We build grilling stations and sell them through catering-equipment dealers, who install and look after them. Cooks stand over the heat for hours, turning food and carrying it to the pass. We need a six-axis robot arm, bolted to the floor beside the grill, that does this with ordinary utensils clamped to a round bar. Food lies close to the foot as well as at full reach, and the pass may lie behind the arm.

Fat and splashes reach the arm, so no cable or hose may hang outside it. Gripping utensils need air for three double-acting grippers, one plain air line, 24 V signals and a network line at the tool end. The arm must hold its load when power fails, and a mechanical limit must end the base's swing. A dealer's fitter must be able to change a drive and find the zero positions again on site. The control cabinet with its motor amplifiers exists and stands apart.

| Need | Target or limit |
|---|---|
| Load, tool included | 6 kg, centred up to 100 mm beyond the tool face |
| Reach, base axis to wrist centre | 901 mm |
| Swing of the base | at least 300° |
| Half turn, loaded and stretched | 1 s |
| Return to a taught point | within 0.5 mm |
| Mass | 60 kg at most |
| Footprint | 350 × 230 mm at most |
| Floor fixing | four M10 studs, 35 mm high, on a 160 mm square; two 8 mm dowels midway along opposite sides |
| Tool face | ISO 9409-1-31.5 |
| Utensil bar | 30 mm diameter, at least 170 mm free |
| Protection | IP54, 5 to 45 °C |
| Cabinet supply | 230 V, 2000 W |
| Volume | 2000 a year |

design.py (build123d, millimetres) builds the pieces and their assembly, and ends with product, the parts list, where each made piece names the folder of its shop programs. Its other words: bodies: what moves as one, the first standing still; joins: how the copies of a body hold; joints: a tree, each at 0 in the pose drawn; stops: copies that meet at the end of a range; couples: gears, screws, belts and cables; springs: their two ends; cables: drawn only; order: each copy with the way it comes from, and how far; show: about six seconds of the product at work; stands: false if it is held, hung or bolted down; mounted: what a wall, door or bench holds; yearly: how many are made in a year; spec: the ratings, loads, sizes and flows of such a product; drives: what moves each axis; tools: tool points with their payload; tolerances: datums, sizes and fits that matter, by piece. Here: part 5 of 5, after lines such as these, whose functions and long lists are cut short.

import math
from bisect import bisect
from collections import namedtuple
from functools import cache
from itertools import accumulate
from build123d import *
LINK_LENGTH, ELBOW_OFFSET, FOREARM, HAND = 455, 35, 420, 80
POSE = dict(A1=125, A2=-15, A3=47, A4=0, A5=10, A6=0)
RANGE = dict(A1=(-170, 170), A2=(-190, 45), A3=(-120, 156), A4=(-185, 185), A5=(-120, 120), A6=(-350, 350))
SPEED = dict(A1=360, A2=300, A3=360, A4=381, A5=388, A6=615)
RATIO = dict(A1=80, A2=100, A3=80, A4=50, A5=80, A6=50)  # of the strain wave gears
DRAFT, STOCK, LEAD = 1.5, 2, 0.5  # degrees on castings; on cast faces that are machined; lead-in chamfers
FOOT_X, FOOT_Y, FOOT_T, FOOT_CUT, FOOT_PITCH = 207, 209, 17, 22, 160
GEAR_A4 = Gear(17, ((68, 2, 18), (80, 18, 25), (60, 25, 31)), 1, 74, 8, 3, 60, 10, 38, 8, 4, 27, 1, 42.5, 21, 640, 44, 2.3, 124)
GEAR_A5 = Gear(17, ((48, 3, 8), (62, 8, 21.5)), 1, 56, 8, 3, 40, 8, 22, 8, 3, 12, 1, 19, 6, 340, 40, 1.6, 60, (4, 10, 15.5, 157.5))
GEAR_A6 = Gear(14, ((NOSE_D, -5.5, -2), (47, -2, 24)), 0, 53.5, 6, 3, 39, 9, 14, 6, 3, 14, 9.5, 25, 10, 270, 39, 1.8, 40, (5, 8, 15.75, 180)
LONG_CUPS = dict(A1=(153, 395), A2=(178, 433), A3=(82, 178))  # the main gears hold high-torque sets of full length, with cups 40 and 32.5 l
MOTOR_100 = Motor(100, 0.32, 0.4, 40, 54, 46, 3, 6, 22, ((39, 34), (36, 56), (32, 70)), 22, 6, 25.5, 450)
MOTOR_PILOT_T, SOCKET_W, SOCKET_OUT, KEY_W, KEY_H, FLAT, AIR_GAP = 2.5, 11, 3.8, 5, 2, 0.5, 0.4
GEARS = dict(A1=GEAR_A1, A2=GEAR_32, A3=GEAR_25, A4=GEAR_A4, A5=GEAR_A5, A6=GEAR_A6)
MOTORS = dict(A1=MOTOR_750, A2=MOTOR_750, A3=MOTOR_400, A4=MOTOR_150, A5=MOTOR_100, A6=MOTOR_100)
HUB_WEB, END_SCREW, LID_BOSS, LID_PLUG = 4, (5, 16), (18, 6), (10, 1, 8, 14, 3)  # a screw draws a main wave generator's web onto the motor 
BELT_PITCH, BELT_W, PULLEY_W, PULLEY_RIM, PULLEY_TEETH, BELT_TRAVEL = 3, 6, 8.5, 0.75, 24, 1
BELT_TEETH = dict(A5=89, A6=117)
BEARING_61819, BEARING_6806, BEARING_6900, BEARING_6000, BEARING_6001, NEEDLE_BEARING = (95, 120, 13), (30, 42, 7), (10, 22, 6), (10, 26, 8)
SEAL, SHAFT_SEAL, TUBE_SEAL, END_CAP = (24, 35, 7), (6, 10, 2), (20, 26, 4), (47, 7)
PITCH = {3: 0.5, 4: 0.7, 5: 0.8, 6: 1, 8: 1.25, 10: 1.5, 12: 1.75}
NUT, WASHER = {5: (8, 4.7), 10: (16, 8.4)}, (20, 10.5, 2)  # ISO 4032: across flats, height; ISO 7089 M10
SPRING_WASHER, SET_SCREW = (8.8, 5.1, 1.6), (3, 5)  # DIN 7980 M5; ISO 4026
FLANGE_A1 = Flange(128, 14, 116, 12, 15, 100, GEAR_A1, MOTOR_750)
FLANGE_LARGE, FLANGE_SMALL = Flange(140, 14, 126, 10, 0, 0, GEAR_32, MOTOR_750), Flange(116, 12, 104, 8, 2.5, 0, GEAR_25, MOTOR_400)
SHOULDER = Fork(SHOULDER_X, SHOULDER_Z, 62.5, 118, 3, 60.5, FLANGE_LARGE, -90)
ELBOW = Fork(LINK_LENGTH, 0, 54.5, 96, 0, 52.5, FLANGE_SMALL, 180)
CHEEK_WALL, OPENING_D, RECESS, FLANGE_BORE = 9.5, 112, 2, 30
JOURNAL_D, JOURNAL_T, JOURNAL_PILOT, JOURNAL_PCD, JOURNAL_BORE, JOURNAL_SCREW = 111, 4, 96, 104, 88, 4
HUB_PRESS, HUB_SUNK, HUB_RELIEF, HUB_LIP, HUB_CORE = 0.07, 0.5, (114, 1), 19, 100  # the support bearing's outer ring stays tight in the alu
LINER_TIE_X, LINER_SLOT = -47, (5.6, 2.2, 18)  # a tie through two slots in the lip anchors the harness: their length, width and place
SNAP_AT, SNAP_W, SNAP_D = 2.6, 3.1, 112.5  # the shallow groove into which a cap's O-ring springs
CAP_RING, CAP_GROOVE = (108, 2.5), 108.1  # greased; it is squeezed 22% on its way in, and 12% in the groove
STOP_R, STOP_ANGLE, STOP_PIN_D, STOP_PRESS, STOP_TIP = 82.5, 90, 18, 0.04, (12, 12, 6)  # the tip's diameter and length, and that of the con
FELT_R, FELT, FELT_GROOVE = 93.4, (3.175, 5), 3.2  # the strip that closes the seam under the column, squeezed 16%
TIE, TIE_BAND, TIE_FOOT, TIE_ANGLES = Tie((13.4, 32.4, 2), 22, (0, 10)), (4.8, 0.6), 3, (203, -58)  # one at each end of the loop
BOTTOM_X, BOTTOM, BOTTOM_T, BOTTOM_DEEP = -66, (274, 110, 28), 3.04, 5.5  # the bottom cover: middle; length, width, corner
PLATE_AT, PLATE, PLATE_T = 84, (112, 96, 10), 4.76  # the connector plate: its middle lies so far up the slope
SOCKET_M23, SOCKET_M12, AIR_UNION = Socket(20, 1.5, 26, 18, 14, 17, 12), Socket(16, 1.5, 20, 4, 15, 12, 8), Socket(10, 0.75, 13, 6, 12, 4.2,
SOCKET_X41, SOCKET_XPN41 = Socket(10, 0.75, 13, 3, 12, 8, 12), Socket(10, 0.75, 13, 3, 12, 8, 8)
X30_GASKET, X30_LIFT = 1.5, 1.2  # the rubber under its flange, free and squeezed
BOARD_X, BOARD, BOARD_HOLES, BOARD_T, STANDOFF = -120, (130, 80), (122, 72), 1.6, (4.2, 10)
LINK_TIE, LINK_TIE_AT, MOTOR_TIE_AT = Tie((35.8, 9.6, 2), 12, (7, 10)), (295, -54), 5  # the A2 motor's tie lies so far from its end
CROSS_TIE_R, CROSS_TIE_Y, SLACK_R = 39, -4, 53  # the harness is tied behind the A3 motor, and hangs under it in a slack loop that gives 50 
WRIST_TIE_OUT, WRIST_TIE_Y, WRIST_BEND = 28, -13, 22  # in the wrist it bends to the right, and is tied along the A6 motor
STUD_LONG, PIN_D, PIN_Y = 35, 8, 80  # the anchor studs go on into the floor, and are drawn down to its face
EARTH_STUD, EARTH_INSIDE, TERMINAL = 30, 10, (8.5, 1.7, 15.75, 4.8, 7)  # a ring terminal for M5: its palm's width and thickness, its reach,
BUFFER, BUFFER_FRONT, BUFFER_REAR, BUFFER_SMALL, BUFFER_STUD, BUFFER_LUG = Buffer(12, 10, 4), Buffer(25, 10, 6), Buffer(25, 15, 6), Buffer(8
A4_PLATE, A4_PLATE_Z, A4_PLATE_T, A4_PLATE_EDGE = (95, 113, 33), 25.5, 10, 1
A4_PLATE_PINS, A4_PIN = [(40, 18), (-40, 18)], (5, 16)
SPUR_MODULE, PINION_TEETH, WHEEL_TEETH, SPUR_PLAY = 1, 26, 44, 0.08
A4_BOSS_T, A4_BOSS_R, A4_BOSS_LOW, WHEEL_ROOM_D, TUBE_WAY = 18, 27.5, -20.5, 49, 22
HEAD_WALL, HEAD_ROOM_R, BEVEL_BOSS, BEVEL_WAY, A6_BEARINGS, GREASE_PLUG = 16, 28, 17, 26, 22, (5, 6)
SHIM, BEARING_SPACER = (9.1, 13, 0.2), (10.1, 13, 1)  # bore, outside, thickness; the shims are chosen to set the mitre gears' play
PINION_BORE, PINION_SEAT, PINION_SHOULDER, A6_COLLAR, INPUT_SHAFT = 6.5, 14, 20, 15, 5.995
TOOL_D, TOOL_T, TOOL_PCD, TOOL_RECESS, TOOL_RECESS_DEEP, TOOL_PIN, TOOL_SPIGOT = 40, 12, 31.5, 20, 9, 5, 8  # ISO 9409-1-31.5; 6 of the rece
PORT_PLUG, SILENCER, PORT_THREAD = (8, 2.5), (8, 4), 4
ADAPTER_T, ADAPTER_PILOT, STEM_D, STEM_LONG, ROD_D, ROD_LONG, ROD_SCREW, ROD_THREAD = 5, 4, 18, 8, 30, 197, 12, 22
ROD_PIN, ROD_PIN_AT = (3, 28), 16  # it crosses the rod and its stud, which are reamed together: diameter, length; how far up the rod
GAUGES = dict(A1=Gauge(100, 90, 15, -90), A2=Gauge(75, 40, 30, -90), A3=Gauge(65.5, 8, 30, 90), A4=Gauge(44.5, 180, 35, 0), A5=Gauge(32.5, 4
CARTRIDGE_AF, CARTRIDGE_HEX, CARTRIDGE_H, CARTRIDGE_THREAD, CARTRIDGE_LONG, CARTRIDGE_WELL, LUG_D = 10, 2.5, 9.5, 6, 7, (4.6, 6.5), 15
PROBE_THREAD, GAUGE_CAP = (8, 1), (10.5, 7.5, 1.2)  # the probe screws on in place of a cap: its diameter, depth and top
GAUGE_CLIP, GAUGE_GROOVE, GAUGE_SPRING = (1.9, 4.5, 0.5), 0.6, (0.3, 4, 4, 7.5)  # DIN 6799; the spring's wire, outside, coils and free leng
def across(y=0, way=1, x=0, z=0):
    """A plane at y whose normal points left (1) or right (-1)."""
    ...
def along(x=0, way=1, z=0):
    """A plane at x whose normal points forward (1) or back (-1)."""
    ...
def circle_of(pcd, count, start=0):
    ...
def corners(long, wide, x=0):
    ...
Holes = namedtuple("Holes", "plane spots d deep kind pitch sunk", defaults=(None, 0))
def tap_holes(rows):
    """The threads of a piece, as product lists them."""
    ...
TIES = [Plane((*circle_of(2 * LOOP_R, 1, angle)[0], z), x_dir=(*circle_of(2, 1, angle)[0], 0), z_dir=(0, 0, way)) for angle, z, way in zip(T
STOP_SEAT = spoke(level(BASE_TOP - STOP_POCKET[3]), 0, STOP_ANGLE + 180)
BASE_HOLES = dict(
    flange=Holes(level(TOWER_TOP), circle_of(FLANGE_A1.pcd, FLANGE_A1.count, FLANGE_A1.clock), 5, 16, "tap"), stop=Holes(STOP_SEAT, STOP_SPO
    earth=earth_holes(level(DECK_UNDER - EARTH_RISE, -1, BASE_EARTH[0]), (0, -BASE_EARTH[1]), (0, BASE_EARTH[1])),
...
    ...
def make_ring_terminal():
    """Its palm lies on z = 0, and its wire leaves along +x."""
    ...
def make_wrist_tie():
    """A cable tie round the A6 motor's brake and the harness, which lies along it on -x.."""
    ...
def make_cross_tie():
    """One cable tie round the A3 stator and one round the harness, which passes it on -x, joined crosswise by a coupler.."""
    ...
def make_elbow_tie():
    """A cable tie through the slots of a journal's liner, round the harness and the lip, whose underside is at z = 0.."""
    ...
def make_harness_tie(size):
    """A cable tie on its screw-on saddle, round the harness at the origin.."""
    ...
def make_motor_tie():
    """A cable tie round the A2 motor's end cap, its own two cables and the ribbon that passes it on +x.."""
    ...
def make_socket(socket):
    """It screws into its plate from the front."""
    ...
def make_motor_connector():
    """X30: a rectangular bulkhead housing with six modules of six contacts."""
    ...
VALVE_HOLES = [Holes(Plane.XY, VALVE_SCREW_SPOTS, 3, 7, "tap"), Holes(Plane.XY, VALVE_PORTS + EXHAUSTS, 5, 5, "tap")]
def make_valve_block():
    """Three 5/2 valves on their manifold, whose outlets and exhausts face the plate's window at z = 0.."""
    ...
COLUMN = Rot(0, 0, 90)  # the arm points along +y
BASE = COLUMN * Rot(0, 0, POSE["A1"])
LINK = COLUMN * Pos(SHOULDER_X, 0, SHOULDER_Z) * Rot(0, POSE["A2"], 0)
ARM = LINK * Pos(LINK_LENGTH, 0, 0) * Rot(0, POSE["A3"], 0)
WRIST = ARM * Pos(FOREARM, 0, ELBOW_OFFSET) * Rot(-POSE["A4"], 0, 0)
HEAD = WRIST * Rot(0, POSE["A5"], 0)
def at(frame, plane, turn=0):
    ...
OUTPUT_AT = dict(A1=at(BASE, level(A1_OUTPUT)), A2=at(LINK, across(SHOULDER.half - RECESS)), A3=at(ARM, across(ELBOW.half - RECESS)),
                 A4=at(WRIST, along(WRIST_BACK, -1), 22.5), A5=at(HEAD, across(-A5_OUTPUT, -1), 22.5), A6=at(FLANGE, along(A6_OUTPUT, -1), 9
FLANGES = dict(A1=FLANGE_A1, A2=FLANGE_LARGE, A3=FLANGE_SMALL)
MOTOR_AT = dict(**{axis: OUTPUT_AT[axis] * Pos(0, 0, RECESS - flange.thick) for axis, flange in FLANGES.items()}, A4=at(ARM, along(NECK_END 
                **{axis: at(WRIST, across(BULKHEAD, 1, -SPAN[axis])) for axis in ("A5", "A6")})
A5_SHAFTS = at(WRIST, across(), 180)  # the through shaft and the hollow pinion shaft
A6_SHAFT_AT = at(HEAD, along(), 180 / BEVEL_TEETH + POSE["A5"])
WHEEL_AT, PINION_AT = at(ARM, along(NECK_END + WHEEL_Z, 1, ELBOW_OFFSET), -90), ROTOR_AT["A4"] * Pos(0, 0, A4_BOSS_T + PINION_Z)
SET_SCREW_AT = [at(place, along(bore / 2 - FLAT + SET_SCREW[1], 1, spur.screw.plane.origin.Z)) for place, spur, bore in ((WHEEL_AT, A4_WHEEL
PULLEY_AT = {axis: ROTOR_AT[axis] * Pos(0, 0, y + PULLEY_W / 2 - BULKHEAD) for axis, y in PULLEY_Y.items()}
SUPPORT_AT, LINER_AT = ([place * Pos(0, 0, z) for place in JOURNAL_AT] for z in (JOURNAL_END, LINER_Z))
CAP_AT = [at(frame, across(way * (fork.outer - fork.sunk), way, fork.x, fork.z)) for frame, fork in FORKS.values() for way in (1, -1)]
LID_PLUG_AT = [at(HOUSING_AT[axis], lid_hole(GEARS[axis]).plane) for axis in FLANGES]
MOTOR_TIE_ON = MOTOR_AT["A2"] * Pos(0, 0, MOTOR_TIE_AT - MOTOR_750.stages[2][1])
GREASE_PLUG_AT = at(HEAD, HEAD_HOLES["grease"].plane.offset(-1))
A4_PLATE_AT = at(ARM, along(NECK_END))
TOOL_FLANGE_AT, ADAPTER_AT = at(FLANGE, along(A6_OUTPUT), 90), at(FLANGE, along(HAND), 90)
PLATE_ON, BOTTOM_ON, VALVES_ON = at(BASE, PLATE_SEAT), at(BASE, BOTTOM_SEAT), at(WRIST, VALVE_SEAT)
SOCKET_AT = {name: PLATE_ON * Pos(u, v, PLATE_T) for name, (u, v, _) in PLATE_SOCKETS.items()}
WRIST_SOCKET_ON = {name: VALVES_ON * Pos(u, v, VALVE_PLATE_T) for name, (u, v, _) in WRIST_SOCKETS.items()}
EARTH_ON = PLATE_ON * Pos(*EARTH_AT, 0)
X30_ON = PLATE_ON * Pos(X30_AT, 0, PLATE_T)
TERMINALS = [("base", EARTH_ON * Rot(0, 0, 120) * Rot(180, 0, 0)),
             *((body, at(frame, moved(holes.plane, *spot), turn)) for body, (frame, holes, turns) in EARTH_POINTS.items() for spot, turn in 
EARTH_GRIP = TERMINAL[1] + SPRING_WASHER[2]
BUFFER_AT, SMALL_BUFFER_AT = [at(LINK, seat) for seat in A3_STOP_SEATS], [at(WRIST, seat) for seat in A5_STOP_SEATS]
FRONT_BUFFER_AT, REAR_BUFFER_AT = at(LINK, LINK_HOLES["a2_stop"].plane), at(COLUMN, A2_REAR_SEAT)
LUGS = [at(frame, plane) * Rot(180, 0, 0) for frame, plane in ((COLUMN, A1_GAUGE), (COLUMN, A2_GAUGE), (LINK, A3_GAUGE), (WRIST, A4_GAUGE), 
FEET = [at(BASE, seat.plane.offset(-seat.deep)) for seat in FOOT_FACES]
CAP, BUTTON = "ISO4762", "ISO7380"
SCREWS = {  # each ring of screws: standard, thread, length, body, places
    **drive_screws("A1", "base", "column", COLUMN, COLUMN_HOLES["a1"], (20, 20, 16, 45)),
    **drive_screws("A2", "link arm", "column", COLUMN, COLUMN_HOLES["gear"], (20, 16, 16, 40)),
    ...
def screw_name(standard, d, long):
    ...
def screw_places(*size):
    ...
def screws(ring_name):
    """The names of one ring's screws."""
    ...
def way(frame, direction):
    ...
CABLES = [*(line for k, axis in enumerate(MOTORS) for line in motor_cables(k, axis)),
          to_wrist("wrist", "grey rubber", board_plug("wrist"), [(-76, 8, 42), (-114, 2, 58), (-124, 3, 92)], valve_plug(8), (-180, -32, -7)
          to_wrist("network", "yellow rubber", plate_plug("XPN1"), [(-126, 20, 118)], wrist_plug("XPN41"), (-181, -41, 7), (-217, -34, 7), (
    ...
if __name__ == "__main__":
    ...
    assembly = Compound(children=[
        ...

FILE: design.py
        *[A4_PLATE_AT * Pos(*spot, -A4_PIN[1] / 2) * make_sleeve(A4_PIN[0], 0, 0, A4_PIN[1], LEAD) for spot in A4_PLATE_PINS],  # Plate pin
        ADAPTER_AT * Pos(TOOL_PCD / 2, 0, -ADAPTER_T) * make_sleeve(TOOL_PIN, 0, 0, 2 * ADAPTER_T, LEAD),  # Tool pin-1
        at(ADAPTER_AT, along(-ROD_PIN[1] / 2, 1, ROD_START + ROD_PIN_AT)) * make_sleeve(ROD_PIN[0], 0, 0, ROD_PIN[1], LEAD),  # Rod pin-1
        *[BOTTOM_ON * Pos(*spot, BOTTOM_T) * Rot(180, 0, 0) * make_sleeve(STANDOFF[0], 3, 0, STANDOFF[1]) for spot in STANDOFF_SPOTS],  # Standoff
        *[place * Pos(0, 0, -SNAP_AT - SNAP_W / 2) * make_o_ring(*CAP_RING) for place in CAP_AT],  # Cap O-ring
        BASE * make_felt(),  # Felt seal-1
        COLUMN * Pos(*circle_of(2 * STOP_R, 1, STOP_ANGLE)[0], STOP_PIN_Z) * make_stop_pin(),  # A1 stop pin-1
        at(BASE, STOP_SEAT) * make_stop_block(),  # A1 stop block-1
        FRONT_BUFFER_AT * make_buffer(BUFFER_FRONT),  # A2 front buffer-1
        REAR_BUFFER_AT * make_buffer(BUFFER_REAR),  # A2 rear buffer-1
        *[place * make_buffer(BUFFER) for place in BUFFER_AT],  # Stop buffer
        *[place * make_buffer(BUFFER_SMALL) for place in SMALL_BUFFER_AT],  # A5 buffer
        *[at(frame, plane) * make_harness_tie(TIE) for frame, plane in zip((BASE, COLUMN), TIES)],  # Harness tie
        at(LINK, LINK_TIE_SEAT) * make_harness_tie(LINK_TIE),  # Link tie-1
        MOTOR_TIE_ON * make_motor_tie(),  # A2 motor tie-1
        LINER_AT[1] * Pos(LINER_TIE_X, 0, 0) * make_elbow_tie(),  # Elbow tie-1
        at(ARM, across(CROSS_TIE_Y)) * make_cross_tie(),  # A3 motor tie-1
        at(WRIST, across(WRIST_TIE_Y, 1, -SPAN["A6"])) * make_wrist_tie(),  # Wrist tie-1
        X30_ON * Pos(0, 0, X30_LIFT) * make_motor_connector(),  # Motor connector X30-1
        SOCKET_AT["X31"] * make_socket(SOCKET_M23),  # Data socket X31-1
        *[SOCKET_AT[name] * make_socket(SOCKET_M12) for name in ("X32", "XPN1")],  # Base socket
        WRIST_SOCKET_ON["X41"] * make_socket(SOCKET_X41),  # Signal socket X41-1
        WRIST_SOCKET_ON["XPN41"] * make_socket(SOCKET_XPN41),  # Network socket XPN41-1
        *[place * make_socket(AIR_UNION) for place in (SOCKET_AT["AIR1"], SOCKET_AT["AIR2"], WRIST_SOCKET_ON["AIR2"])],  # Air union
        EARTH_ON * Pos(0, 0, EARTH_STUD - EARTH_INSIDE) * make_sleeve(5, 0, -EARTH_STUD, 0, LEAD),  # Earth stud-1
        *[EARTH_ON * Pos(0, 0, z) * make_nut(5) for z in (PLATE_T, PLATE_T + NUT[5][1], -EARTH_GRIP - NUT[5][1])],  # Earth nut
        *[place * make_ring_terminal() for _, place in TERMINALS],  # Earth terminal
        *[place * Pos(0, 0, TERMINAL[1]) * make_spring_washer() for _, place in TERMINALS],  # Earth washer
        *[VALVES_ON * Pos(*spot, 0) * make_port_plug(*PORT_PLUG) for spot in VALVE_PORTS],  # Port plug
        *[VALVES_ON * Pos(*spot, 0) * make_port_plug(*SILENCER, 2.5) for spot in EXHAUSTS],  # Silencer
        VALVES_ON * make_valve_block(),  # Valve block-1
        *[place * Pos(0, 0, STUD_LONG - place.position.Z) * make_sleeve(10, 0, -STUD_LONG, 0, LEAD) for place in FEET],  # Floor stud
        *[place * make_sleeve(*WASHER[:2], 0, WASHER[2]) for place in FEET],  # Floor washer
        *[place * Pos(0, 0, WASHER[2]) * make_nut(10) for place in FEET],  # Floor nut
        *[place * make_screw(CAP, 3, 8) for place in screw_places(CAP, 3, 8)],  # Cap screw M3x8
        *[place * make_screw(CAP, 3, 10) for place in screw_places(CAP, 3, 10)],  # Cap screw M3x10
        *[place * make_screw(CAP, 3, 12) for place in screw_places(CAP, 3, 12)],  # Cap screw M3x12
        *[place * make_screw(CAP, 3, 16) for place in screw_places(CAP, 3, 16)],  # Cap screw M3x16
        *[place * make_screw(CAP, 3, 20) for place in screw_places(CAP, 3, 20)],  # Cap screw M3x20
        *[place * make_screw(CAP, 4, 12) for place in screw_places(CAP, 4, 12)],  # Cap screw M4x12
        *[place * make_screw(CAP, 4, 16) for place in screw_places(CAP, 4, 16)],  # Cap screw M4x16
        *[place * make_screw(CAP, 4, 30) for place in screw_places(CAP, 4, 30)],  # Cap screw M4x30
        *[place * make_screw(CAP, 5, 12) for place in screw_places(CAP, 5, 12)],  # Cap screw M5x12
        *[place * make_screw(CAP, 5, 16) for place in screw_places(CAP, 5, 16)],  # Cap screw M5x16
        *[place * make_screw(CAP, 5, 20) for place in screw_places(CAP, 5, 20)],  # Cap screw M5x20
        *[place * make_screw(CAP, 5, 25) for place in screw_places(CAP, 5, 25)],  # Cap screw M5x25
        *[place * make_screw(CAP, 5, 40) for place in screw_places(CAP, 5, 40)],  # Cap screw M5x40
        *[place * make_screw(CAP, 5, 45) for place in screw_places(CAP, 5, 45)],  # Cap screw M5x45
        *[place * make_screw(BUTTON, 3, 8) for place in screw_places(BUTTON, 3, 8)],  # Button screw M3x8
        *[place * make_screw(BUTTON, 3, 10) for place in screw_places(BUTTON, 3, 10)],  # Button screw M3x10
        *[place * make_screw(BUTTON, 4, 6) for place in screw_places(BUTTON, 4, 6)],  # Button screw M4x6
        *[place * make_screw(BUTTON, 4, 8) for place in screw_places(BUTTON, 4, 8)],  # Button screw M4x8
        *[place * make_screw(BUTTON, 4, 10) for place in screw_places(BUTTON, 4, 10)],  # Button screw M4x10
        *[place * make_screw(BUTTON, 4, 12) for place in screw_places(BUTTON, 4, 12)],  # Button screw M4x12
    ])


# ================================================================ product
def copies(name, *numbers):
    return [f"{name}-{k}" for k in numbers or (1,)]


def parts(axis, *names):
    return [f"{axis} {name}-1" for name in names]


def made(folder, material, finish, holes=(), **more):
    threads = tap_holes(holes) + more.pop("threads", [])
    return dict(folder=folder, material=material, finish=finish, **({"threads": threads} if threads else {}), **more)


def bought(name, material, finish, grams, threads=(), **more):
    return dict(bought=name, material=material, finish=finish, grams=round(grams, 1), **({"threads": list(threads)} if threads else {}), **more)


def male(d, start, end, pitch=None):
    return {"male": True, "d": d, "pitch": pitch or PITCH[d], "from": [0, 0, start], "to": [0, 0, end]}


def drive_pieces(axis):
    gear, motor = GEARS[axis], MOTORS[axis]
    kind = "high-torque long-cup set for {} N m rated and {} N m peak, ".format(*LONG_CUPS[axis]) if axis in LONG_CUPS else ""
    reducer = f"strain wave reducer, size {gear.size}, {RATIO[axis]} to 1, {kind}sealed {'hollow ' * (axis == 'A4')}unit with crossed roller bearing for {gear.tilt} N m of tilt{' and input bearings' * (axis not in FLANGES)}"
    servo = f"AC servomotor {motor.watts} W, {motor.torque} N m, 6000 rpm, 230 V, {motor.frame} frame, with resolver, PTC thermal protector and 24 V brake {motor.brake} N m"
    return {f"{axis} circular spline": bought(reducer, "alloy steel", "ground steel", 0.6 * gear.grams, tap_holes([lid_hole(gear)] * (axis in FLANGES))),
            f"{axis} crossed rollers": bought(reducer, "bearing steel", "ground steel", 0.12 * gear.size),
            f"{axis} flexspline": bought(reducer, "alloy steel", "ground steel", 0.22 * gear.grams, tap_holes(gear_holes(gear))),
            f"{axis} wave generator": bought(reducer, "bearing steel", "steel", 0.15 * gear.grams), f"{axis} output seal": bought(reducer, "rubber", "black rubber", gear.size / 10),
            **({f"{axis} input seal": bought(reducer, "rubber", "black rubber", 10)} if axis in FLANGES else {}),
            f"{axis} stator": bought(servo, "electrical steel", "black paint", 0.5 * motor.grams, tap_holes([motor_holes(motor)])), f"{axis} brake": bought(servo, "steel", "zinc steel", 0.17 * motor.grams),
            f"{axis} resolver": bought(servo, "aluminium", "black plastic", 0.07 * motor.grams), f"{axis} rotor": bought(servo, "steel", "steel", 0.26 * motor.grams, tap_holes([shaft_hole(motor)] * (axis in FLANGES)))}


def pulley_pieces(name, teeth, bore, flanges="two flanges"):
    sold, (plane, long) = f"timing pulley HTD 3M, {teeth} teeth, {BELT_W} mm belt, bore {bore}, {flanges}, with set screw", set_screw_room(bore)
    thread = lambda is_male, start, end: {"male": is_male, "d": 3, "pitch": PITCH[3], "from": [start, 0, 0], "to": [end, 0, 0]}
    return {name: bought(sold, "aluminium 6061", "aluminium", 0.015 * teeth ** 2 - 0.018 * bore ** 2, [thread(False, bore / 2, pitch_radius(teeth) - 2)]),
            f"{name} screw": bought(sold, "steel 45H", "black steel", 0.2, [thread(True, plane.origin.X, plane.origin.X + long)])}


def bearing_pieces(name, code, size, grams):
    sold = f"deep groove ball bearing {code}, {size[0]} x {size[1]} x {size[2]}"
    return {f"{name} {side} ring": bought(sold, "bearing steel", "ground steel", share * grams) for side, share in (("inner", 0.35), ("outer", 0.65))}


def socket_piece(name, socket, grams):
    return bought(name, "brass, nickel plated", "nickel", grams, [male(socket.thread, 0, -socket.tail, socket.pitch)])


def buffer_piece(buffer):
    return bought(f"polyurethane stop buffer {buffer.d} x {buffer.high} on an M{buffer.thread} stud", "rubber", "black rubber", 1 + 0.001 * buffer.d ** 2 * buffer.high, [male(buffer.thread, 0, -BUFFER_STUD)])


ORANGE, ORANGE_ABS, CASTING = "#e8500f paint", "#e8500f plastic", "aluminium A356"  # the foundry heat treats it to T6, which has no step of its own
GASKET_NAMES = dict(link="Link gasket", arm="Arm gasket", belt="Belt cover gasket", side="Side gasket", connectors="Connector gasket", bottom="Bottom gasket", floor="Column gasket", valves="Valve gasket")
PIECES = {
    "Base": made("base", CASTING, "black paint", BASE_HOLES.values()),
    "Rotating column": made("column", CASTING, ORANGE, COLUMN_HOLES.values()),
    "Link arm": made("link_arm", CASTING, ORANGE, LINK_HOLES.values()),
    "Arm housing": made("arm_housing", CASTING, ORANGE, ARM_HOLES.values()),
    "Wrist body": made("wrist_body", CASTING, ORANGE, WRIST_HOLES.values()),

    "Swing head": made("swing_head", CASTING, ORANGE, HEAD_HOLES.values()),
    "A1 drive flange": made("a1_drive_flange", "steel C45", "blackened steel", flange_holes(FLANGE_A1).values()),
    "Large drive flange": made("large_drive_flange", "steel C45", "blackened steel", flange_holes(FLANGE_LARGE).values()),
    "Small drive flange": made("small_drive_flange", "steel C45", "blackened steel", flange_holes(FLANGE_SMALL).values()),
    "Support journal": made("support_journal", "steel C45", "blackened steel", JOURNAL_HOLES.values()),
    "Journal liner": made("journal_liner", "acetal (POM)", "white plastic"),
    "A4 plate": made("a4_plate", "aluminium 6061-T6", ORANGE, A4_PLATE_HOLES.values()),
    "A4 wheel": made("a4_wheel", "alloy steel 42CrMo4", "steel", [A4_WHEEL.screw]),
    "A4 pinion": made("a4_pinion", "alloy steel 42CrMo4", "steel", [A4_PINION.screw]),
    "A1 stop pin": made("stop_pin", "structural steel S355", "blackened steel"),
    "A1 stop block": made("stop_block", "alloy steel 42CrMo4", "blackened steel"),
    "Cable bush": made("cable_bush", "acetal (POM)", "white plastic"),
    "Cable tube": made("cable_tube", "aluminium 6061-T6", "aluminium"),
    "Wrist journal": made("wrist_journal", "aluminium 7075-T6", "aluminium"),
    "A5 shaft": made("a5_shaft", "bearing steel 100Cr6", "ground steel", [A5_SHAFT_HOLE]),
    "Pinion shaft": made("pinion_shaft", "alloy steel 42CrMo4", "steel"),
    "A6 shaft": made("a6_shaft", "alloy steel 42CrMo4", "steel"),
    "Mitre gear": made("mitre_gear", "sintered steel", "steel"),
    "Tool flange": made("tool_flange", "alloy steel 42CrMo4", "nickel", TOOL_FLANGE_HOLES.values()),
    "Tool adapter": made("tool_adapter", "stainless steel 303", "stainless steel", threads=[male(ROD_SCREW, ROD_START + 2.5 * PITCH[ROD_SCREW], ROD_START + ROD_THREAD)]),
    "Grilling rod": made("grilling_rod", "aluminium 6061-T6", "aluminium", [ROD_HOLE]),
    "Zeroing cartridge": made("zeroing_cartridge", "free-cutting steel 11SMnPb30", ORANGE, threads=[
        male(CARTRIDGE_THREAD, 2.5 * PITCH[CARTRIDGE_THREAD], CARTRIDGE_LONG), male(PROBE_THREAD[0], -CARTRIDGE_HEX - 2.5 * PROBE_THREAD[1], -CARTRIDGE_H, PROBE_THREAD[1])]),
    "Gauge pin": made("gauge_pin", "stainless steel 420", "ground steel"),
    "Gauge spring": made("gauge_spring", "stainless steel 304", "stainless steel"),
    "Joint cap": made("joint_cap", "ABS", "#26241f plastic"),
    "Link cover": made("link_cover", "ABS", ORANGE_ABS),
    "Arm cover": made("arm_cover", "ABS", ORANGE_ABS),
    "Belt cover": made("belt_cover", "ABS", ORANGE_ABS),
    "Side cover": made("side_cover", "ABS", ORANGE_ABS),
    "Gear cover": made("gear_cover", "aluminium 6061-T6", ORANGE, [FILLER_HOLE]),
    "Column cover": made("column_cover", "mild steel S235", ORANGE),
    "Bottom cover": made("bottom_cover", "mild steel S235", "zinc steel"),
    "Connector plate": made("connector_plate", "mild steel S235", "black paint", SHEETS["connectors"].taps),
    "Valve plate": made("valve_plate", "aluminium 5052-H32", ORANGE, SHEETS["valves"].taps),
    **{name: made(f"{key}_gasket", "foam", "black foam") for key, name in GASKET_NAMES.items()},
    "X30 gasket": made("x30_gasket", "rubber NBR", "black rubber"),
    "Resolver board": made("resolver_board", "FR4", "green plastic"),
    "Memory module": made("memory_module", "FR4", "green plastic"),
    **{name: piece for axis in GEARS for name, piece in drive_pieces(axis).items()},
    **{f"{axis} belt": bought(f"timing belt round-tooth HTD 3M, 3 mm pitch, {BELT_W} wide, endless, {teeth * BELT_PITCH} long, {teeth} teeth", "rubber", "black rubber", 0.04 * teeth, flexible=True)
       for axis, teeth in BELT_TEETH.items()},
    **pulley_pieces("A5 pulley", PULLEY_TEETH, GEAR_A5.bore), **pulley_pieces("A6 pulley", PULLEY_TEETH, PINION_SEAT), **pulley_pieces("Motor pulley", PULLEY_TEETH, MOTOR_100.shaft, "one flange"),
    **bearing_pieces("Support bearing", "61819-2RS C4", BEARING_61819, 300), **bearing_pieces("Head bearing", "61806-2RS", BEARING_6806, 26),
    **bearing_pieces("Pinion bearing", "61900-2RS", BEARING_6900, 10), **bearing_pieces("Pulley bearing", "6000-2RS", BEARING_6000, 19),
    **{f"Bevel bearing {side} ring": {"bought": "BEARING 6001"} for side in ("inner", "outer")},
    "Pilot bearing": bought("drawn cup needle bearing HK0606, 6 x 10 x 6", "bearing steel", "ground steel", 1.5),
    **{name: bought("shaft lip seal G {} x {} x {}, NBR over steel".format(*size), "rubber NBR", "black rubber", grams) for name, size, grams in (("A5 shaft seal", SHAFT_SEAL, 0.2), ("Tube seal", TUBE_SEAL, 1.8))},
    "Set screw": {"bought": f"ISO4026 M{SET_SCREW[0]}x{SET_SCREW[1]}"},
    "Gauge cap": bought(f"protective screw cap M{PROBE_THREAD[0]}x{PROBE_THREAD[1]}, polyamide", "PA6", ORANGE_ABS, 0.4, tap_holes([Holes(Plane.XY, [(0, 0)], PROBE_THREAD[0], GAUGE_CAP[1], "tap", PROBE_THREAD[1])])),
    "Bearing spacer": bought(f"precision spacer ring 10 x {BEARING_SPACER[1]} x {BEARING_SPACER[2]}", "steel", "ground steel", 0.4),
    "Shim": bought(f"shim ring 9 x {SHIM[1]} x {SHIM[2]}, from a set of 0.1 to 0.3", "steel", "steel", 0.1),
    "Circlip": bought("bore circlip DIN 472 28 x 1.2, groove 29.4 x 1.3", "spring steel", "blackened spring steel", 1.8, flexible=True),
    "Gauge clip": {"bought": f"DIN6799 {GAUGE_CLIP[0]}"}, "Grease plug": {"bought": f"ISO4026 M{GREASE_PLUG[0]}x{GREASE_PLUG[1]}"},
    "Lid plug": bought("screw plug DIN908 M10x1, steel, hexagon socket 5", "steel", "zinc steel", 7, [male(LID_PLUG[0], 0, -LID_PLUG[2], LID_PLUG[1])]),
    "End cap": bought(f"bore end cap {END_CAP[0]} x {END_CAP[1]}, NBR over steel", "rubber", ORANGE, 12),
    "A5 output pin": {"bought": f"ISO2338 {GEAR_A5.pin[0]}x{GEAR_A5.pin[1]}"},
    "A6 output pin": bought(f"diamond locating pin {GEAR_A6.pin[0]} m6 x {GEAR_A6.pin[1]}, hardened steel", "hardened steel", "ground steel", 1),
    "Plate pin": {"bought": f"ISO2338 {A4_PIN[0]}x{A4_PIN[1]}"}, "Tool pin": {"bought": f"ISO2338 {TOOL_PIN}x{2 * ADAPTER_T}"},
    "Rod pin": bought(f"dowel pin ISO 8734 {ROD_PIN[0]} m6 x {ROD_PIN[1]}, hardened stainless steel", "stainless steel 420", "ground steel", 1.5),
    "Standoff": {"bought": f"STANDOFF M3x{STANDOFF[1]}"},
    "Cap O-ring": {"bought": f"ORING {CAP_RING[0]}x{CAP_RING[1]}"}, "Felt seal": bought(f"wool felt sealing strip 1/8 inch x {FELT[1]}, greased, cut to length", "felt", "grey felt", 3),
    "Stop buffer": buffer_piece(BUFFER), "A2 front buffer": buffer_piece(BUFFER_FRONT), "A2 rear buffer": buffer_piece(BUFFER_REAR), "A5 buffer": buffer_piece(BUFFER_SMALL),
    **{name: bought(f"cable tie {TIE_BAND[0]} wide on a screw-on saddle for M4", "PA6", "black plastic", 1.5) for name in ("Harness tie", "Link tie")},
    **{name: bought(f"cable tie {TIE_BAND[0]} x {long}, heat-stabilised nylon", "PA6", "black plastic", 0.005 * long, flexible=True) for name, long in (("A2 motor tie", 250), ("Elbow tie", 120), ("Wrist tie", 200))},
    "A3 motor tie": bought(f"two cable ties {TIE_BAND[0]} x 250 on a swivel coupler, heat-stabilised nylon", "PA6", "black plastic", 3, flexible=True),
    "Motor connector X30": bought("rectangular panel connector, 36 contacts, 500 V, 16 A, keyed, IP65", "aluminium", "grey paint", 110),
    "Data socket X31": socket_piece("screw-in panel socket M23, 12 contacts, 60 V, 7 A, IP67 with its sealing ring", SOCKET_M23, 55),
    "Base socket": socket_piece("screw-in panel socket M12, 8 contacts, 30 V, 2 A, IP67 with its sealing ring", SOCKET_M12, 21),
    "Signal socket X41": socket_piece("screw-in panel socket M8, 12 contacts, 30 V, 1 A, IP67 with its sealing ring", SOCKET_X41, 8),
    "Network socket XPN41": socket_piece("screw-in panel socket M8, 8 contacts, 30 V, 1.5 A, IP67 with its sealing ring", SOCKET_XPN41, 8),
    "Air union": socket_piece("push-in bulkhead union M10, 4 mm tube, 10 bar", AIR_UNION, 9),
    "Earth stud": {"bought": f"ROD M5x{EARTH_STUD}"}, "Earth nut": {"bought": "ISO4032 M5"}, "Earth terminal": bought("bare ring terminal 2.5 mm2, M5", "copper", "tin", 1.4),
    "Earth washer": bought("spring lock washer M5, DIN 7980, square section, 5.1 x 8.8 x 1.6", "spring steel", "zinc steel", 0.42),
    "Port plug": bought("screw plug M5 with sealing ring, hexagon socket", "brass, nickel plated", "nickel", 1.4, [male(5, 0, -PORT_THREAD)]),
    "Silencer": bought("sintered bronze silencer M5", "bronze", "bronze", 1.6, [male(5, 0, -PORT_THREAD)]),
    "Valve block": bought("valve terminal, three 5/2 solenoid valves 10 wide, M5, 7 bar, 24 V DC 1 W, with input and output module", "aluminium", "aluminium", 130, tap_holes(VALVE_HOLES)),
    "Floor stud": {"bought": f"ROD M10x{STUD_LONG}"}, "Floor washer": {"bought": "ISO7089 M10"}, "Floor nut": {"bought": "ISO4032 M10"},
    **{screw_name(*row[:3]): {"bought": f"{row[0]} M{row[1]}x{row[2]}"} for row in SCREWS.values()}}

HOUSING, OUTPUT, MOTOR = ("circular spline", "crossed rollers", "output seal"), ("flexspline", "input seal"), ("stator", "brake", "resolver")
INNER, OUTER = "Bevel bearing inner ring", "Bevel bearing outer ring"
PORT_FITTINGS, WRIST_FITTINGS = [*copies("Port plug", *range(1, 7)), *copies("Silencer", 1, 2)], ["Signal socket X41-1", "Network socket XPN41-1", "Air union-3"]
GAUGE_ON = dict(A1=("column", "Base-1"), A2=("column", "Link arm-1"), A3=("link arm", "Arm housing-1"), A4=("wrist", "A4 plate-1"), A5=("wrist", "Swing head-1"))  # the cartridge's link, the notched piece
BODIES = {
    "base": ["Base-1"],
    "column": ["Rotating column-1", "Column cover-1", "Harness tie-2", "Support journal-1", "Journal liner-1", "Support bearing inner ring-1", *copies("Joint cap", 1, 2),
               "Column gasket-1", *copies("Cap O-ring", 1, 2), "A1 stop pin-1", "A2 rear buffer-1", *copies("Lid plug", 1, 2), *parts("A1", *HOUSING), *parts("A2", *HOUSING)],
    "link arm": ["Link arm-1", "Large drive flange-1", "Support bearing outer ring-1", "Support journal-2", "Journal liner-2", "Support bearing inner ring-2", *copies("Joint cap", 3, 4),
                 *copies("Link cover", 1, 2), *copies("Link gasket", 1, 2), *copies("Cap O-ring", 3, 4), "A2 front buffer-1", *copies("Stop buffer", 1, 2), "Link tie-1", "Elbow tie-1", "Lid plug-3",
                 *parts("A2", *OUTPUT, *MOTOR, "motor tie"), *parts("A3", *HOUSING)],
    "arm": ["Arm housing-1", "Small drive flange-1", "Support bearing outer ring-2", "Arm cover-1", "Arm gasket-1", "A4 plate-1", "Cable bush-1", "Tube seal-1", *copies("Plate pin", 1, 2),
            *parts("A3", *OUTPUT, *MOTOR, "motor tie"), *parts("A4", *HOUSING, *MOTOR)],
    "wrist": ["Wrist body-1", "A4 flexspline-1", "Cable tube-1", "Wrist journal-1", "Head bearing inner ring-1", "Pinion bearing outer ring-1", "Pulley bearing outer ring-1", "Gear cover-1",
              "Belt cover-1", "Side cover-1", "Valve plate-1", "Belt cover gasket-1", "Side gasket-1", "Valve gasket-1", "Wrist tie-1", "End cap-1", *copies("A5 buffer", 1, 2), *PORT_FITTINGS,
              "Valve block-1", *WRIST_FITTINGS, *parts("A5", *HOUSING, *MOTOR, "belt"), *parts("A6", *MOTOR, "belt")],
    "head": ["Swing head-1", *parts("A5", "flexspline", "output pin"), "Head bearing outer ring-1", *copies(OUTER, 1, 2), "Circlip-1", "Grease plug-1", *parts("A6", *HOUSING)],
    "flange": ["Tool flange-1", *parts("A6", "flexspline", "output pin"), "Tool adapter-1", "Tool pin-1", "Grilling rod-1", "Rod pin-1"],
    **{f"{axis} rotor": parts(axis, "rotor", "wave generator") for axis in FLANGES},
    **{f"{axis} rotor": [f"{axis} rotor-1", f"Motor pulley-{k}", f"Motor pulley screw-{k}"] for k, axis in enumerate(PULLEY_AT, 1)},
    "A4 rotor": [*parts("A4", "rotor", "pinion"), "Set screw-2"], "A4 input": [*parts("A4", "wave generator", "wheel"), "Set screw-1"],
    "A5 input": parts("A5", "shaft", "wave generator", "pulley", "pulley screw"),
    "A6 pinion": ["Pinion shaft-1", "Mitre gear-1", "Shim-1", *parts("A6", "pulley", "pulley screw"), "Pinion bearing inner ring-1", "Bearing spacer-1", "Pulley bearing inner ring-1", "Pilot bearing-1",
                  "A5 shaft seal-1"],
    "A6 input": [*parts("A6", "shaft", "wave generator"), "Mitre gear-2", "Shim-2", *copies(INNER, 1, 2)],
    **{f"{axis} gauge": [f"Gauge pin-{k}", f"Gauge clip-{k}"] for k, axis in enumerate(GAUGES, 1)}}
for k, (link, _) in enumerate(GAUGE_ON.values(), 1):
    BODIES[link] += [f"Zeroing cartridge-{k}", f"Gauge spring-{k}", f"Gauge cap-{k}"]
for k, (link, _) in enumerate(TERMINALS, 1):
    BODIES[link] += [f"Earth terminal-{k}", f"Earth washer-{k}"]
for ring_name, row in SCREWS.items():
    BODIES[row[3]] += screws(ring_name)

UP, DOWN, LEFT, RIGHT, FORWARD, BACK = (0, 0, 1), (0, 0, -1), (0, 1, 0), (0, -1, 0), (1, 0, 0), (-1, 0, 0)


def hinge(name, on, moves, frame, axis=UP):
    limits = {"range": [end - POSE[name] for end in RANGE[name]]} if name in RANGE else {}
    return dict(name=name, type="hinge", on=on, moves=moves, at=list(frame.position), axis=way(frame, axis), **limits)


JOINTS = [hinge("A1", "base", "column", OUTPUT_AT["A1"], DOWN), hinge("A2", "column", "link arm", LINK, LEFT), hinge("A3", "link arm", "arm", ARM, LEFT),
          hinge("A4", "arm", "wrist", OUTPUT_AT["A4"]), hinge("A5", "wrist", "head", HEAD, LEFT), hinge("A6", "head", "flange", OUTPUT_AT["A6"]),
          *(hinge(f"{axis} rotor", on, f"{axis} rotor", MOTOR_AT[axis]) for axis, on in zip(MOTORS, ("base", "link arm", "arm", "arm", "wrist", "wrist"))),
          hinge("A4 input", "arm", "A4 input", WHEEL_AT), hinge("A5 input", "wrist", "A5 input", A5_SHAFTS),
          # The pinion's bearings are in the wrist; it is counted from the head, which shares its axis and carries its mate
          hinge("A6 pinion", "head", "A6 pinion", A5_SHAFTS), hinge("A6 input", "head", "A6 input", A6_SHAFT_AT),
          *(dict(name=f"{axis} gauge", type="slide", on=GAUGE_ON[axis][0], moves=f"{axis} gauge", at=list(place.position), axis=way(place, UP), range=[0, gauge_travel(axis)],
                 after={axis: GAUGES[axis].zero - POSE[axis]}) for axis, place in zip(GAUGES, LUGS))]
STOPS = [dict(joint=f"{axis} gauge", at=end, between=pair) for k, axis in enumerate(GAUGES, 1)
         for end, pair in ((0, [f"Gauge clip-{k}", f"Zeroing cartridge-{k}"]), (gauge_travel(axis), [f"Gauge pin-{k}", GAUGE_ON[axis][1]]))]
SPRINGS = [{"copy": f"Gauge spring-{k}", "from": [GAUGE_ON[axis][0], list((place * Pos(0, 0, WELL_FLOOR)).position)], "to": [f"{axis} gauge", list((place * Pos(0, 0, GAUGE_UNDER_HEAD)).position)]}
           for k, (axis, place) in enumerate(zip(GAUGES, LUGS), 1)]
# In the main axes the motor rides on the flexspline, so it makes one turn more than the gear's ratio.
COUPLES = [*(dict(follows=f"{axis} rotor", drive=axis, ratio=-RATIO[axis] - 1, between=parts(axis, "wave generator", "circular spline" if axis == "A1" else "flexspline"), unit=True)
             for axis in FLANGES),
           *(dict(follows=f"{axis} input", drive=axis, ratio=sign * RATIO[axis], between=parts(axis, "wave generator", "flexspline"), unit=True) for axis, sign in (("A4", 1), ("A5", -1), ("A6", 1))),
           dict(follows="A6 pinion", drive="A6 input", ratio=-1, between=copies("Mitre gear", 1, 2)),
           dict(follows="A4 rotor", drive="A4 input", ratio=-WHEEL_TEETH / PINION_TEETH, between=parts("A4", "pinion", "wheel")),
           *(dict(follows=f"{axis} rotor", drive=drive, between=[f"Motor pulley-{k}", f"{axis} pulley-1"], belt=f"{axis} belt-1")
             for k, (axis, drive) in enumerate(zip(PULLEY_AT, ("A5 input", "A6 pinion")), 1))]
JOINS = [*([f"Cap O-ring-{k}", other, kind] for k, casting in enumerate(2 * ["Rotating column-1"] + 2 * ["Link arm-1"], 1) for other, kind in ((f"Joint cap-{k}", "press"), (casting, "snap"))),
         *([gasket, f"{casting}-1", "glue"] for casting, gaskets in {
             "Base": ["Connector gasket-1", "Bottom gasket-1", "Felt seal-1"], "Rotating column": ["Column gasket-1"], "Link arm": copies("Link gasket", 1, 2), "Arm housing": ["Arm gasket-1"],
             "Wrist body": ["Belt cover gasket-1", "Side gasket-1", "Valve gasket-1"]}.items() for gasket in gaskets),
         *([*parts(axis, "output pin", "flexspline"), "glue"] for axis in ("A5", "A6")),
         *([f"{tie} tie-1", on, "tie"] for tie, on in {"A2 motor": "A2 resolver-1", "Elbow": "Journal liner-2", "A3 motor": "A3 stator-1", "Wrist": "A6 brake-1"}.items()),
         *([f"Journal liner-{k}", f"Support journal-{k}", "snap"] for k in (1, 2)), *([f"Gauge clip-{k}", f"Gauge pin-{k}", "snap"] for k in range(1, 6)),
         *([a, b, "press"] for a, b in [
             *zip(copies("Support bearing outer ring", 1, 2), ("Link arm-1", "Arm housing-1")), ("Head bearing outer ring-1", "Swing head-1"), ("Cable tube-1", "Wrist body-1"), ("End cap-1", "Wrist body-1"),
             ("Cable bush-1", "A4 plate-1"), ("Tube seal-1", "A4 plate-1"), ("A5 shaft seal-1", "Pinion shaft-1"),
             *((f"{name} bearing {side} ring-1", seat) for name in ("Pinion", "Pulley") for side, seat in (("outer", "Wrist journal-1"), ("inner", "Pinion shaft-1"))),
             *zip(copies(INNER, 1, 2), 2 * ["A6 shaft-1"]), ("Mitre gear-1", "Pinion shaft-1"), ("Mitre gear-2", "A6 shaft-1"), ("Pilot bearing-1", "Pinion shaft-1"),
             *zip(copies("Plate pin", 1, 2), 2 * ["Arm housing-1"]), ("Tool pin-1", "Tool adapter-1"), ("Rod pin-1", "Grilling rod-1"), ("Rod pin-1", "Tool adapter-1"), ("A1 stop pin-1", "Rotating column-1"), *zip(copies("Standoff", *range(1, 7)), 6 * ["Bottom cover-1"])])]


# ---- order of assembly. The A4 plate and its motor, the drive flanges, the journals, the gears and the valve block are bedded in flange sealant, and the support bearings in retaining compound
def put(names, frame=None, *moves):
    """One step: the copies come in along the moves, each (direction in the frame, length), listed from their place outward."""
    step = {"put": [names] if isinstance(names, str) else list(names)}
    if len(moves) == 1:
        return {**step, "from": way(frame, moves[0][0]), "travel": moves[0][1]}
    return {**step, "path": [[v * long for v in way(frame, direction)] for direction, long in moves]} if moves else step


def drive_in(ring_name, travel=40):
    return put(screws(ring_name), SCREWS[ring_name][4][0], (UP, travel))


def group(name, frame, moves, *steps):
    return [{"group": name, "steps": list(steps)}, put(f"@{name}", frame, *moves)]


def gear_unit(axis):
    return parts(axis, *HOUSING, *OUTPUT[:1 + (axis in FLANGES)], "wave generator")


def motor_unit(axis):
    return parts(axis, *MOTOR, "rotor")


def bearing(name, k=1):
    return [f"{name} bearing {side} ring-{k}" for side in ("inner", "outer")]


def pulley(name, k=1):
    return [f"{name} pulley-{k}", f"{name} pulley screw-{k}"]


def end_screw(axis, k, travel):
    """The wave generator is drawn onto the motor's shaft through the gear's lid."""
    return [drive_in(f"{axis} end", travel), put(f"Lid plug-{k}", LID_PLUG_AT[k - 1], (UP, travel))]


def earth(link, travel):
    return [*(put(f"Earth {name}-{k}", place, (UP, travel)) for k, (on, place) in enumerate(TERMINALS[1:], 2) if on == link for name in ("terminal", "washer")), drive_in(f"{link} earth", travel)]


def pinned_gear(axis, frame, move, *steps):
    return group(f"{axis} gear", frame, [move], put(gear_unit(axis)), put(f"{axis} output pin-1", OUTPUT_AT[axis], (DOWN, 15)), *steps)


def spur_gear(name, k, place, direction):
    return [put(f"A4 {name}-1", place, (direction, 20)), put(f"Set screw-{k}", SET_SCREW_AT[k - 1], (UP, 15))]


def tied(*names):
    return [{"put": [f"{name} tie-1"], "in_place": "tied"} for name in names]


def fork_steps(axis, k, frame, casting, flange):
    """The hub slides into its fork with its bearing; the gear goes in from the left, the motor and the journal from the right."""
    return [*group(casting, frame, [(FORWARD, 260)], put(f"{casting}-1"), put(bearing("Support", k), frame, (RIGHT, 30)), put(flange, frame, (LEFT, 40)), drive_in(f"{axis} flange")),
            put(gear_unit(axis), frame, (LEFT, 90)), drive_in(f"{axis} gear", 70), drive_in(f"{axis} output", 200), put(motor_unit(axis), frame, (RIGHT, 230)), drive_in(f"{axis} motor", 200),
            *end_screw(axis, k + 1, 60), put(f"Support journal-{k}", frame, (RIGHT, 90)), drive_in(f"{axis} journal", 70), put(f"Journal liner-{k}", frame, (RIGHT, 90)), *tied(f"{axis} motor")]


ORDER = [  # with its motor slid inward, a belt is hung on the driven pulley and pushed over the open end of the motor's
    put("Base-1"), put("A1 drive flange-1", BASE, (UP, 70)), drive_in("A1 flange", 70), put(["A1 stop block-1", "Felt seal-1"], BASE, (UP, 40)), drive_in("A1 stop"),
    put("Harness tie-1", BASE, (UP, 140)), drive_in("base tie", 140), *earth("base", 80),
    *group("column", BASE, [(UP, 60)], put("Rotating column-1"), put(gear_unit("A1"), BASE, (DOWN, 30)), drive_in("A1 gear", 50),
           put("Harness tie-2", BASE, (DOWN, 70)), drive_in("column tie", 70), put("A1 stop pin-1", BASE, (DOWN, 90)), *earth("column", 260), put("A2 rear buffer-1", REAR_BUFFER_AT, (UP, 190))),
    drive_in("A1 output", 190), put(motor_unit("A1"), BASE, (DOWN, 220)), drive_in("A1 motor", 190), *end_screw("A1", 1, 290),
    put("Column gasket-1", COLUMN, (UP, 220)), put("Column cover-1", COLUMN, (UP, 220)), drive_in("floor cover", 20),
    *fork_steps("A2", 1, LINK, "Link arm", "Large drive flange-1"), put("A2 front buffer-1", FRONT_BUFFER_AT, (UP, 100)), *(put(f"Stop buffer-{k}", place, (UP, 100)) for k, place in enumerate(BUFFER_AT, 1)),
    put("Link tie-1", at(LINK, LINK_TIE_SEAT), (UP, 50)), drive_in("link tie", 50), *earth("link arm", 50),
    *fork_steps("A3", 2, ARM, "Arm housing", "Small drive flange-1"), *tied("Elbow"), put(copies("Plate pin", 1, 2), ARM, (FORWARD, 20)), *earth("arm", 60),
    *group("A4 drive", ARM, [(FORWARD, 110)], put("A4 plate-1"), put("Tube seal-1", ARM, (BACK, 20)), put("Cable bush-1", ARM, (BACK, 20)),
           *group("A4 gear", ARM, [(FORWARD, 40)], put(gear_unit("A4")), *spur_gear("wheel", 1, WHEEL_AT, DOWN)), drive_in("A4 gear"),
           *group("A4 motor", ARM, [(BACK, 30)], put(motor_unit("A4")), *spur_gear("pinion", 2, PINION_AT, UP)), drive_in("A4 motor", 90)),
    drive_in("A4 plate", 50),
    *group("wrist", WRIST, [(FORWARD, 70)], put("Wrist body-1"), put("Cable tube-1", WRIST, (BACK, 60)), *(put(f"A5 buffer-{k}", place, (UP, 50)) for k, place in enumerate(SMALL_BUFFER_AT, 1))),
    drive_in("A4 output", 310), put("End cap-1", WRIST, (FORWARD, 110)), *earth("wrist", 90),
    *group("head", WRIST, [(FORWARD, 90)], put("Swing head-1"), put(bearing("Head"), WRIST, (LEFT, 20)), put("Grease plug-1", GREASE_PLUG_AT, (UP, 15))),
    *pinned_gear("A5", WRIST, (RIGHT, 110), put("A5 shaft-1", WRIST, (LEFT, 20)), drive_in("A5 end", 20)),
    put("Gear cover-1", WRIST, (RIGHT, 20)), drive_in("A5 gear"), drive_in("A5 filler"), drive_in("A5 output", 80),
    *group("A6 shaft", HEAD, [(FORWARD, 80)], put("A6 shaft-1"), put("Shim-2", HEAD, (BACK, 15)), put("Mitre gear-2", HEAD, (BACK, 15)), *(put(bearing("Bevel", k), HEAD, (FORWARD, 40)) for k in (1, 2))),
    put("Circlip-1", HEAD, (FORWARD, 60)),
    *group("pinion", WRIST, [(LEFT, 50)], put("Wrist journal-1"), put(bearing("Pulley"), WRIST, (LEFT, 20)), put("Bearing spacer-1", WRIST, (RIGHT, 20)), put(bearing("Pinion"), WRIST, (RIGHT, 20)),
           *group("pinion shaft", WRIST, [(LEFT, 40)], put("Pinion shaft-1"), put("Pilot bearing-1", WRIST, (LEFT, 15)), put("A5 shaft seal-1", WRIST, (LEFT, 15))),
           put("Shim-1", WRIST, (RIGHT, 20)), put("Mitre gear-1", WRIST, (RIGHT, 20))),
    drive_in("A5 journal"),
    *pinned_gear("A6", HEAD, (FORWARD, 40)), drive_in("A6 gear"), put("Tool flange-1", HEAD, (FORWARD, 20)), drive_in("A6 output"),
    *(step for k, axis in ((2, "A6"), (1, "A5")) for step in (put(motor_unit(axis), WRIST, (RIGHT, 120)), drive_in(f"{axis} motor"), put(pulley(axis), WRIST, (LEFT, 30)),
                                                              put(pulley("Motor", k), WRIST, (LEFT, 30)), {"put": [f"{axis} belt-1"], "in_place": "wound"})),
    *tied("Wrist"), put("Valve gasket-1", VALVES_ON, (UP, 20)), put("Connector gasket-1", PLATE_ON, (UP, 20)), put("Bottom gasket-1", BOTTOM_ON, (UP, 20)),
    *group("valves", VALVES_ON, [(UP, 50)], put("Valve plate-1"), put("Valve block-1", VALVES_ON, (DOWN, 20)), drive_in("valve block"),
           put(WRIST_FITTINGS + PORT_FITTINGS, VALVES_ON, (UP, 20))), drive_in("valve plate"),
    *group("connectors", PLATE_ON, [(UP, 40)], put("Connector plate-1"), put(["Data socket X31-1", *copies("Base socket", 1, 2), *copies("Air union", 1, 2), "Earth stud-1"], PLATE_ON, (UP, 25)),
           *(put(name, PLATE_ON, (side, 20)) for name, side in (("Earth nut-1", UP), ("Earth nut-2", UP), ("Earth terminal-1", DOWN), ("Earth washer-1", DOWN), ("Earth nut-3", DOWN))),
           put("X30 gasket-1", PLATE_ON, (UP, 25)), put("Motor connector X30-1", PLATE_ON, (UP, 25)), drive_in("X30")), drive_in("connector plate"),
    *group("boards", BASE, [(DOWN, 40)], put("Bottom cover-1"), put(copies("Standoff", *range(1, 7)), BASE, (DOWN, 20)), put(["Resolver board-1", "Memory module-1"], BASE, (UP, 20)), drive_in("boards")),
    drive_in("bottom cover", 20),
    *(step for name, k, ring_name in (("link", 1, "left link cover"), ("link", 2, "right link cover"), ("arm", 1, "arm cover"), ("belt", 1, "belt cover"), ("side", 1, "side cover"))
      for step in (*(put(f"{piece}-{k}", SCREWS[ring_name][4][0], (UP, 40)) for piece in (GASKET_NAMES[name], f"{name.title()} cover")), drive_in(ring_name))),
    *(step for k, place in enumerate(CAP_AT, 1) for step in group(f"cap {k}", place, [(UP, 20)], put(f"Joint cap-{k}"), put(f"Cap O-ring-{k}", place, (DOWN, 10)))),
    *(step for k, place in enumerate(LUGS, 1) for step in group(f"cartridge {k}", place, [(DOWN, 25)], put(f"Zeroing cartridge-{k}"), put(f"Gauge spring-{k}", place, (DOWN, 10)),
                                                                put(f"Gauge pin-{k}", place, (DOWN, 30)), put(f"Gauge clip-{k}", place, (BACK, 6)))),
    *(put(f"Gauge cap-{k}", place, (DOWN, 10)) for k, place in enumerate(LUGS, 1)),
    *(put(f"Floor {name}-{k}", BASE, (UP, 40), ((0, math.copysign(1, y), 0), 100)) for name in ("stud", "washer", "nut") for k, (_, y) in enumerate(corners(FOOT_PITCH, FOOT_PITCH), 1)),
    *group("tool", HEAD, [(FORWARD, 20)], put("Tool adapter-1"), put("Tool pin-1", HEAD, (BACK, 15))), drive_in("tool"), put("Grilling rod-1", HEAD, (FORWARD, 30)),
    put("Rod pin-1", ADAPTER_AT, (FORWARD, 40))]


def fork_tolerances(fork):
    """The gear's seat and the journal's are bored in line."""
    gear, journal = ([fork.x, way * (fork.inner + CHEEK_WALL / 2), fork.z + d / 2] for way, d in ((1, fork.flange.gear.steps[0][0]), (-1, JOURNAL_PILOT)))
    return {"datums": [[fork.x, fork.inner + CHEEK_WALL, fork.z + OPENING_D / 2 - 1], gear], "features": [{"at": gear, "size": "H7"}, {"at": journal, "size": "H7", "position": 0.03}]}


def hub_tolerances(fork):
    """The support bearing's seat and the drive flange's are milled in line; the flange's play takes up what is left."""
    flange, bearing = [0, fork.half - fork.flange.thick / 2, fork.flange.d / 2], [0, BEARING_61819[2] / 2 - fork.half, (BEARING_61819[1] - HUB_PRESS) / 2]
    return {"datums": [[0, fork.half - fork.flange.thick, fork.flange.d / 2 - 2], flange], "features": [{"at": flange, "size": "H7"}, {"at": bearing, "size": "JS7", "position": 0.08}]}

TOLERANCES = {"Rotating column": fork_tolerances(SHOULDER), "Arm housing": hub_tolerances(ELBOW), "Link arm": hub_tolerances(SHOULDER),
              "A4 plate": {"datums": [[0, ELBOW_OFFSET + GEAR_A4.pcd / 2, A4_PLATE_T], [A4_PLATE_BORE.d / 2, ELBOW_OFFSET, A4_PLATE_T - A4_PLATE_BORE.deep / 2]],
                           "features": [{"at": [PINION_ROOM.d / 2, A4_MOTOR_Z, MOTOR_PILOT_T - A4_BOSS_T], "size": "H7", "position": 0.05}]},
              **{name: {"datums": [[TOOL_D / 2 - 1, 0, face], [TOOL_RECESS / 2, 0, face - 1]], "features": [{"at": [TOOL_PCD / 2, 0, 3], "position": 0.02}]}
                 for name, face in (("Tool flange", TOOL_T), ("Tool adapter", 0))}}
TOLERANCES["Link arm"]["features"] += [{**seat, "position": 0.05} for seat in fork_tolerances(ELBOW)["features"]]
TORQUE = dict(A1=(140, 350), A2=(175, 400), A3=(75, 175), A4=(18, 44), A5=(16, 35), A6=(7, 18))  # rated and peak, N m at the joint
product = {
    "name": "Six-axis industrial robot arm with a grilling rod", "yearly": 2000, "pieces": PIECES, "bodies": BODIES, "joins": JOINS, "joints": JOINTS, "couples": COUPLES,
    "stops": STOPS, "springs": SPRINGS,
    "drives": [dict(joint=axis, by=parts(axis, "stator", "rotor"), rated=rated, peak=peak, speed=SPEED[axis], brake=True, **({"with": "A5"} if axis == "A6" else {}))
               for axis, (rated, peak) in TORQUE.items()],
    "tools": [{"on": "Tool flange-1", "at": list(ADAPTER_AT.position), "payload_kg": 6}],
    # Supplies, all from the cabinet, which is left out. Its drivers feed each motor from a 325 V link through X30: A1 and A2 4 A (12 A peak), A3 2.5 A (7.5 A),
    # A4 to A6 1 A (3 A). Each power cable is screened, has 0.75 mm2 (A4 to A6: 0.25), and also holds earth and the pair of that motor's brake, 24 V and 0.4 A at most, on the cabinet's brake output.
    # X31 brings 24 V, 1 A and the data line to the resolver board. The board excites and reads each resolver and winding sensor through that motor's resolver cable,
    # reads the zeroing probe on X32 and the memory module, and gives the valve block, which serves X41, 24 V for 0.5 A through a 0.75 A limiter that folds back to 0.1 A in a short, and a data line of its own.
    # Leads of 2.5 mm2 bond base, column, link arm, arm and wrist in turn to the earth stud, each end under a screw and a spring washer of its own; the stud's outer nuts take the cabinet's earth lead.
    # The stop buttons on pendant and cabinet cut the drivers and let the brakes close. There is no fan. XPN1 runs to XPN41, AIR1 to the valves, which exhaust through two silencers, AIR2 right through.
    "cables": CABLES, "order": ORDER, "stands": False, "mounted": ["Base-1", *copies("Floor stud", 1, 2, 3, 4)],
    "show": [{"move": {"A2": -50, "A3": 25, "A5": 20}, "seconds": 1}, {"move": {"A1": -180}, "seconds": 1.5}, {"move": {"A2": -20, "A3": 40, "A4": 60, "A5": -55}, "seconds": 1},
             {"move": {"A4": -60, "A6": 180}, "seconds": 1}, {"move": {"A2": -50, "A3": 25, "A4": 0, "A5": 20, "A6": 0}, "seconds": 0.8}, {"move": {"A1": 0, "A2": 0, "A3": 0, "A5": 0}, "seconds": 1.5}],
    "tolerances": TOLERANCES,
    "spec": {"grams": 52500, "ip": 54, "volts": 230, "watts": 2000, "celsius": [5, 45], "mates": [["Tool flange-1", f"PCD {TOOL_PCD}"]]}}
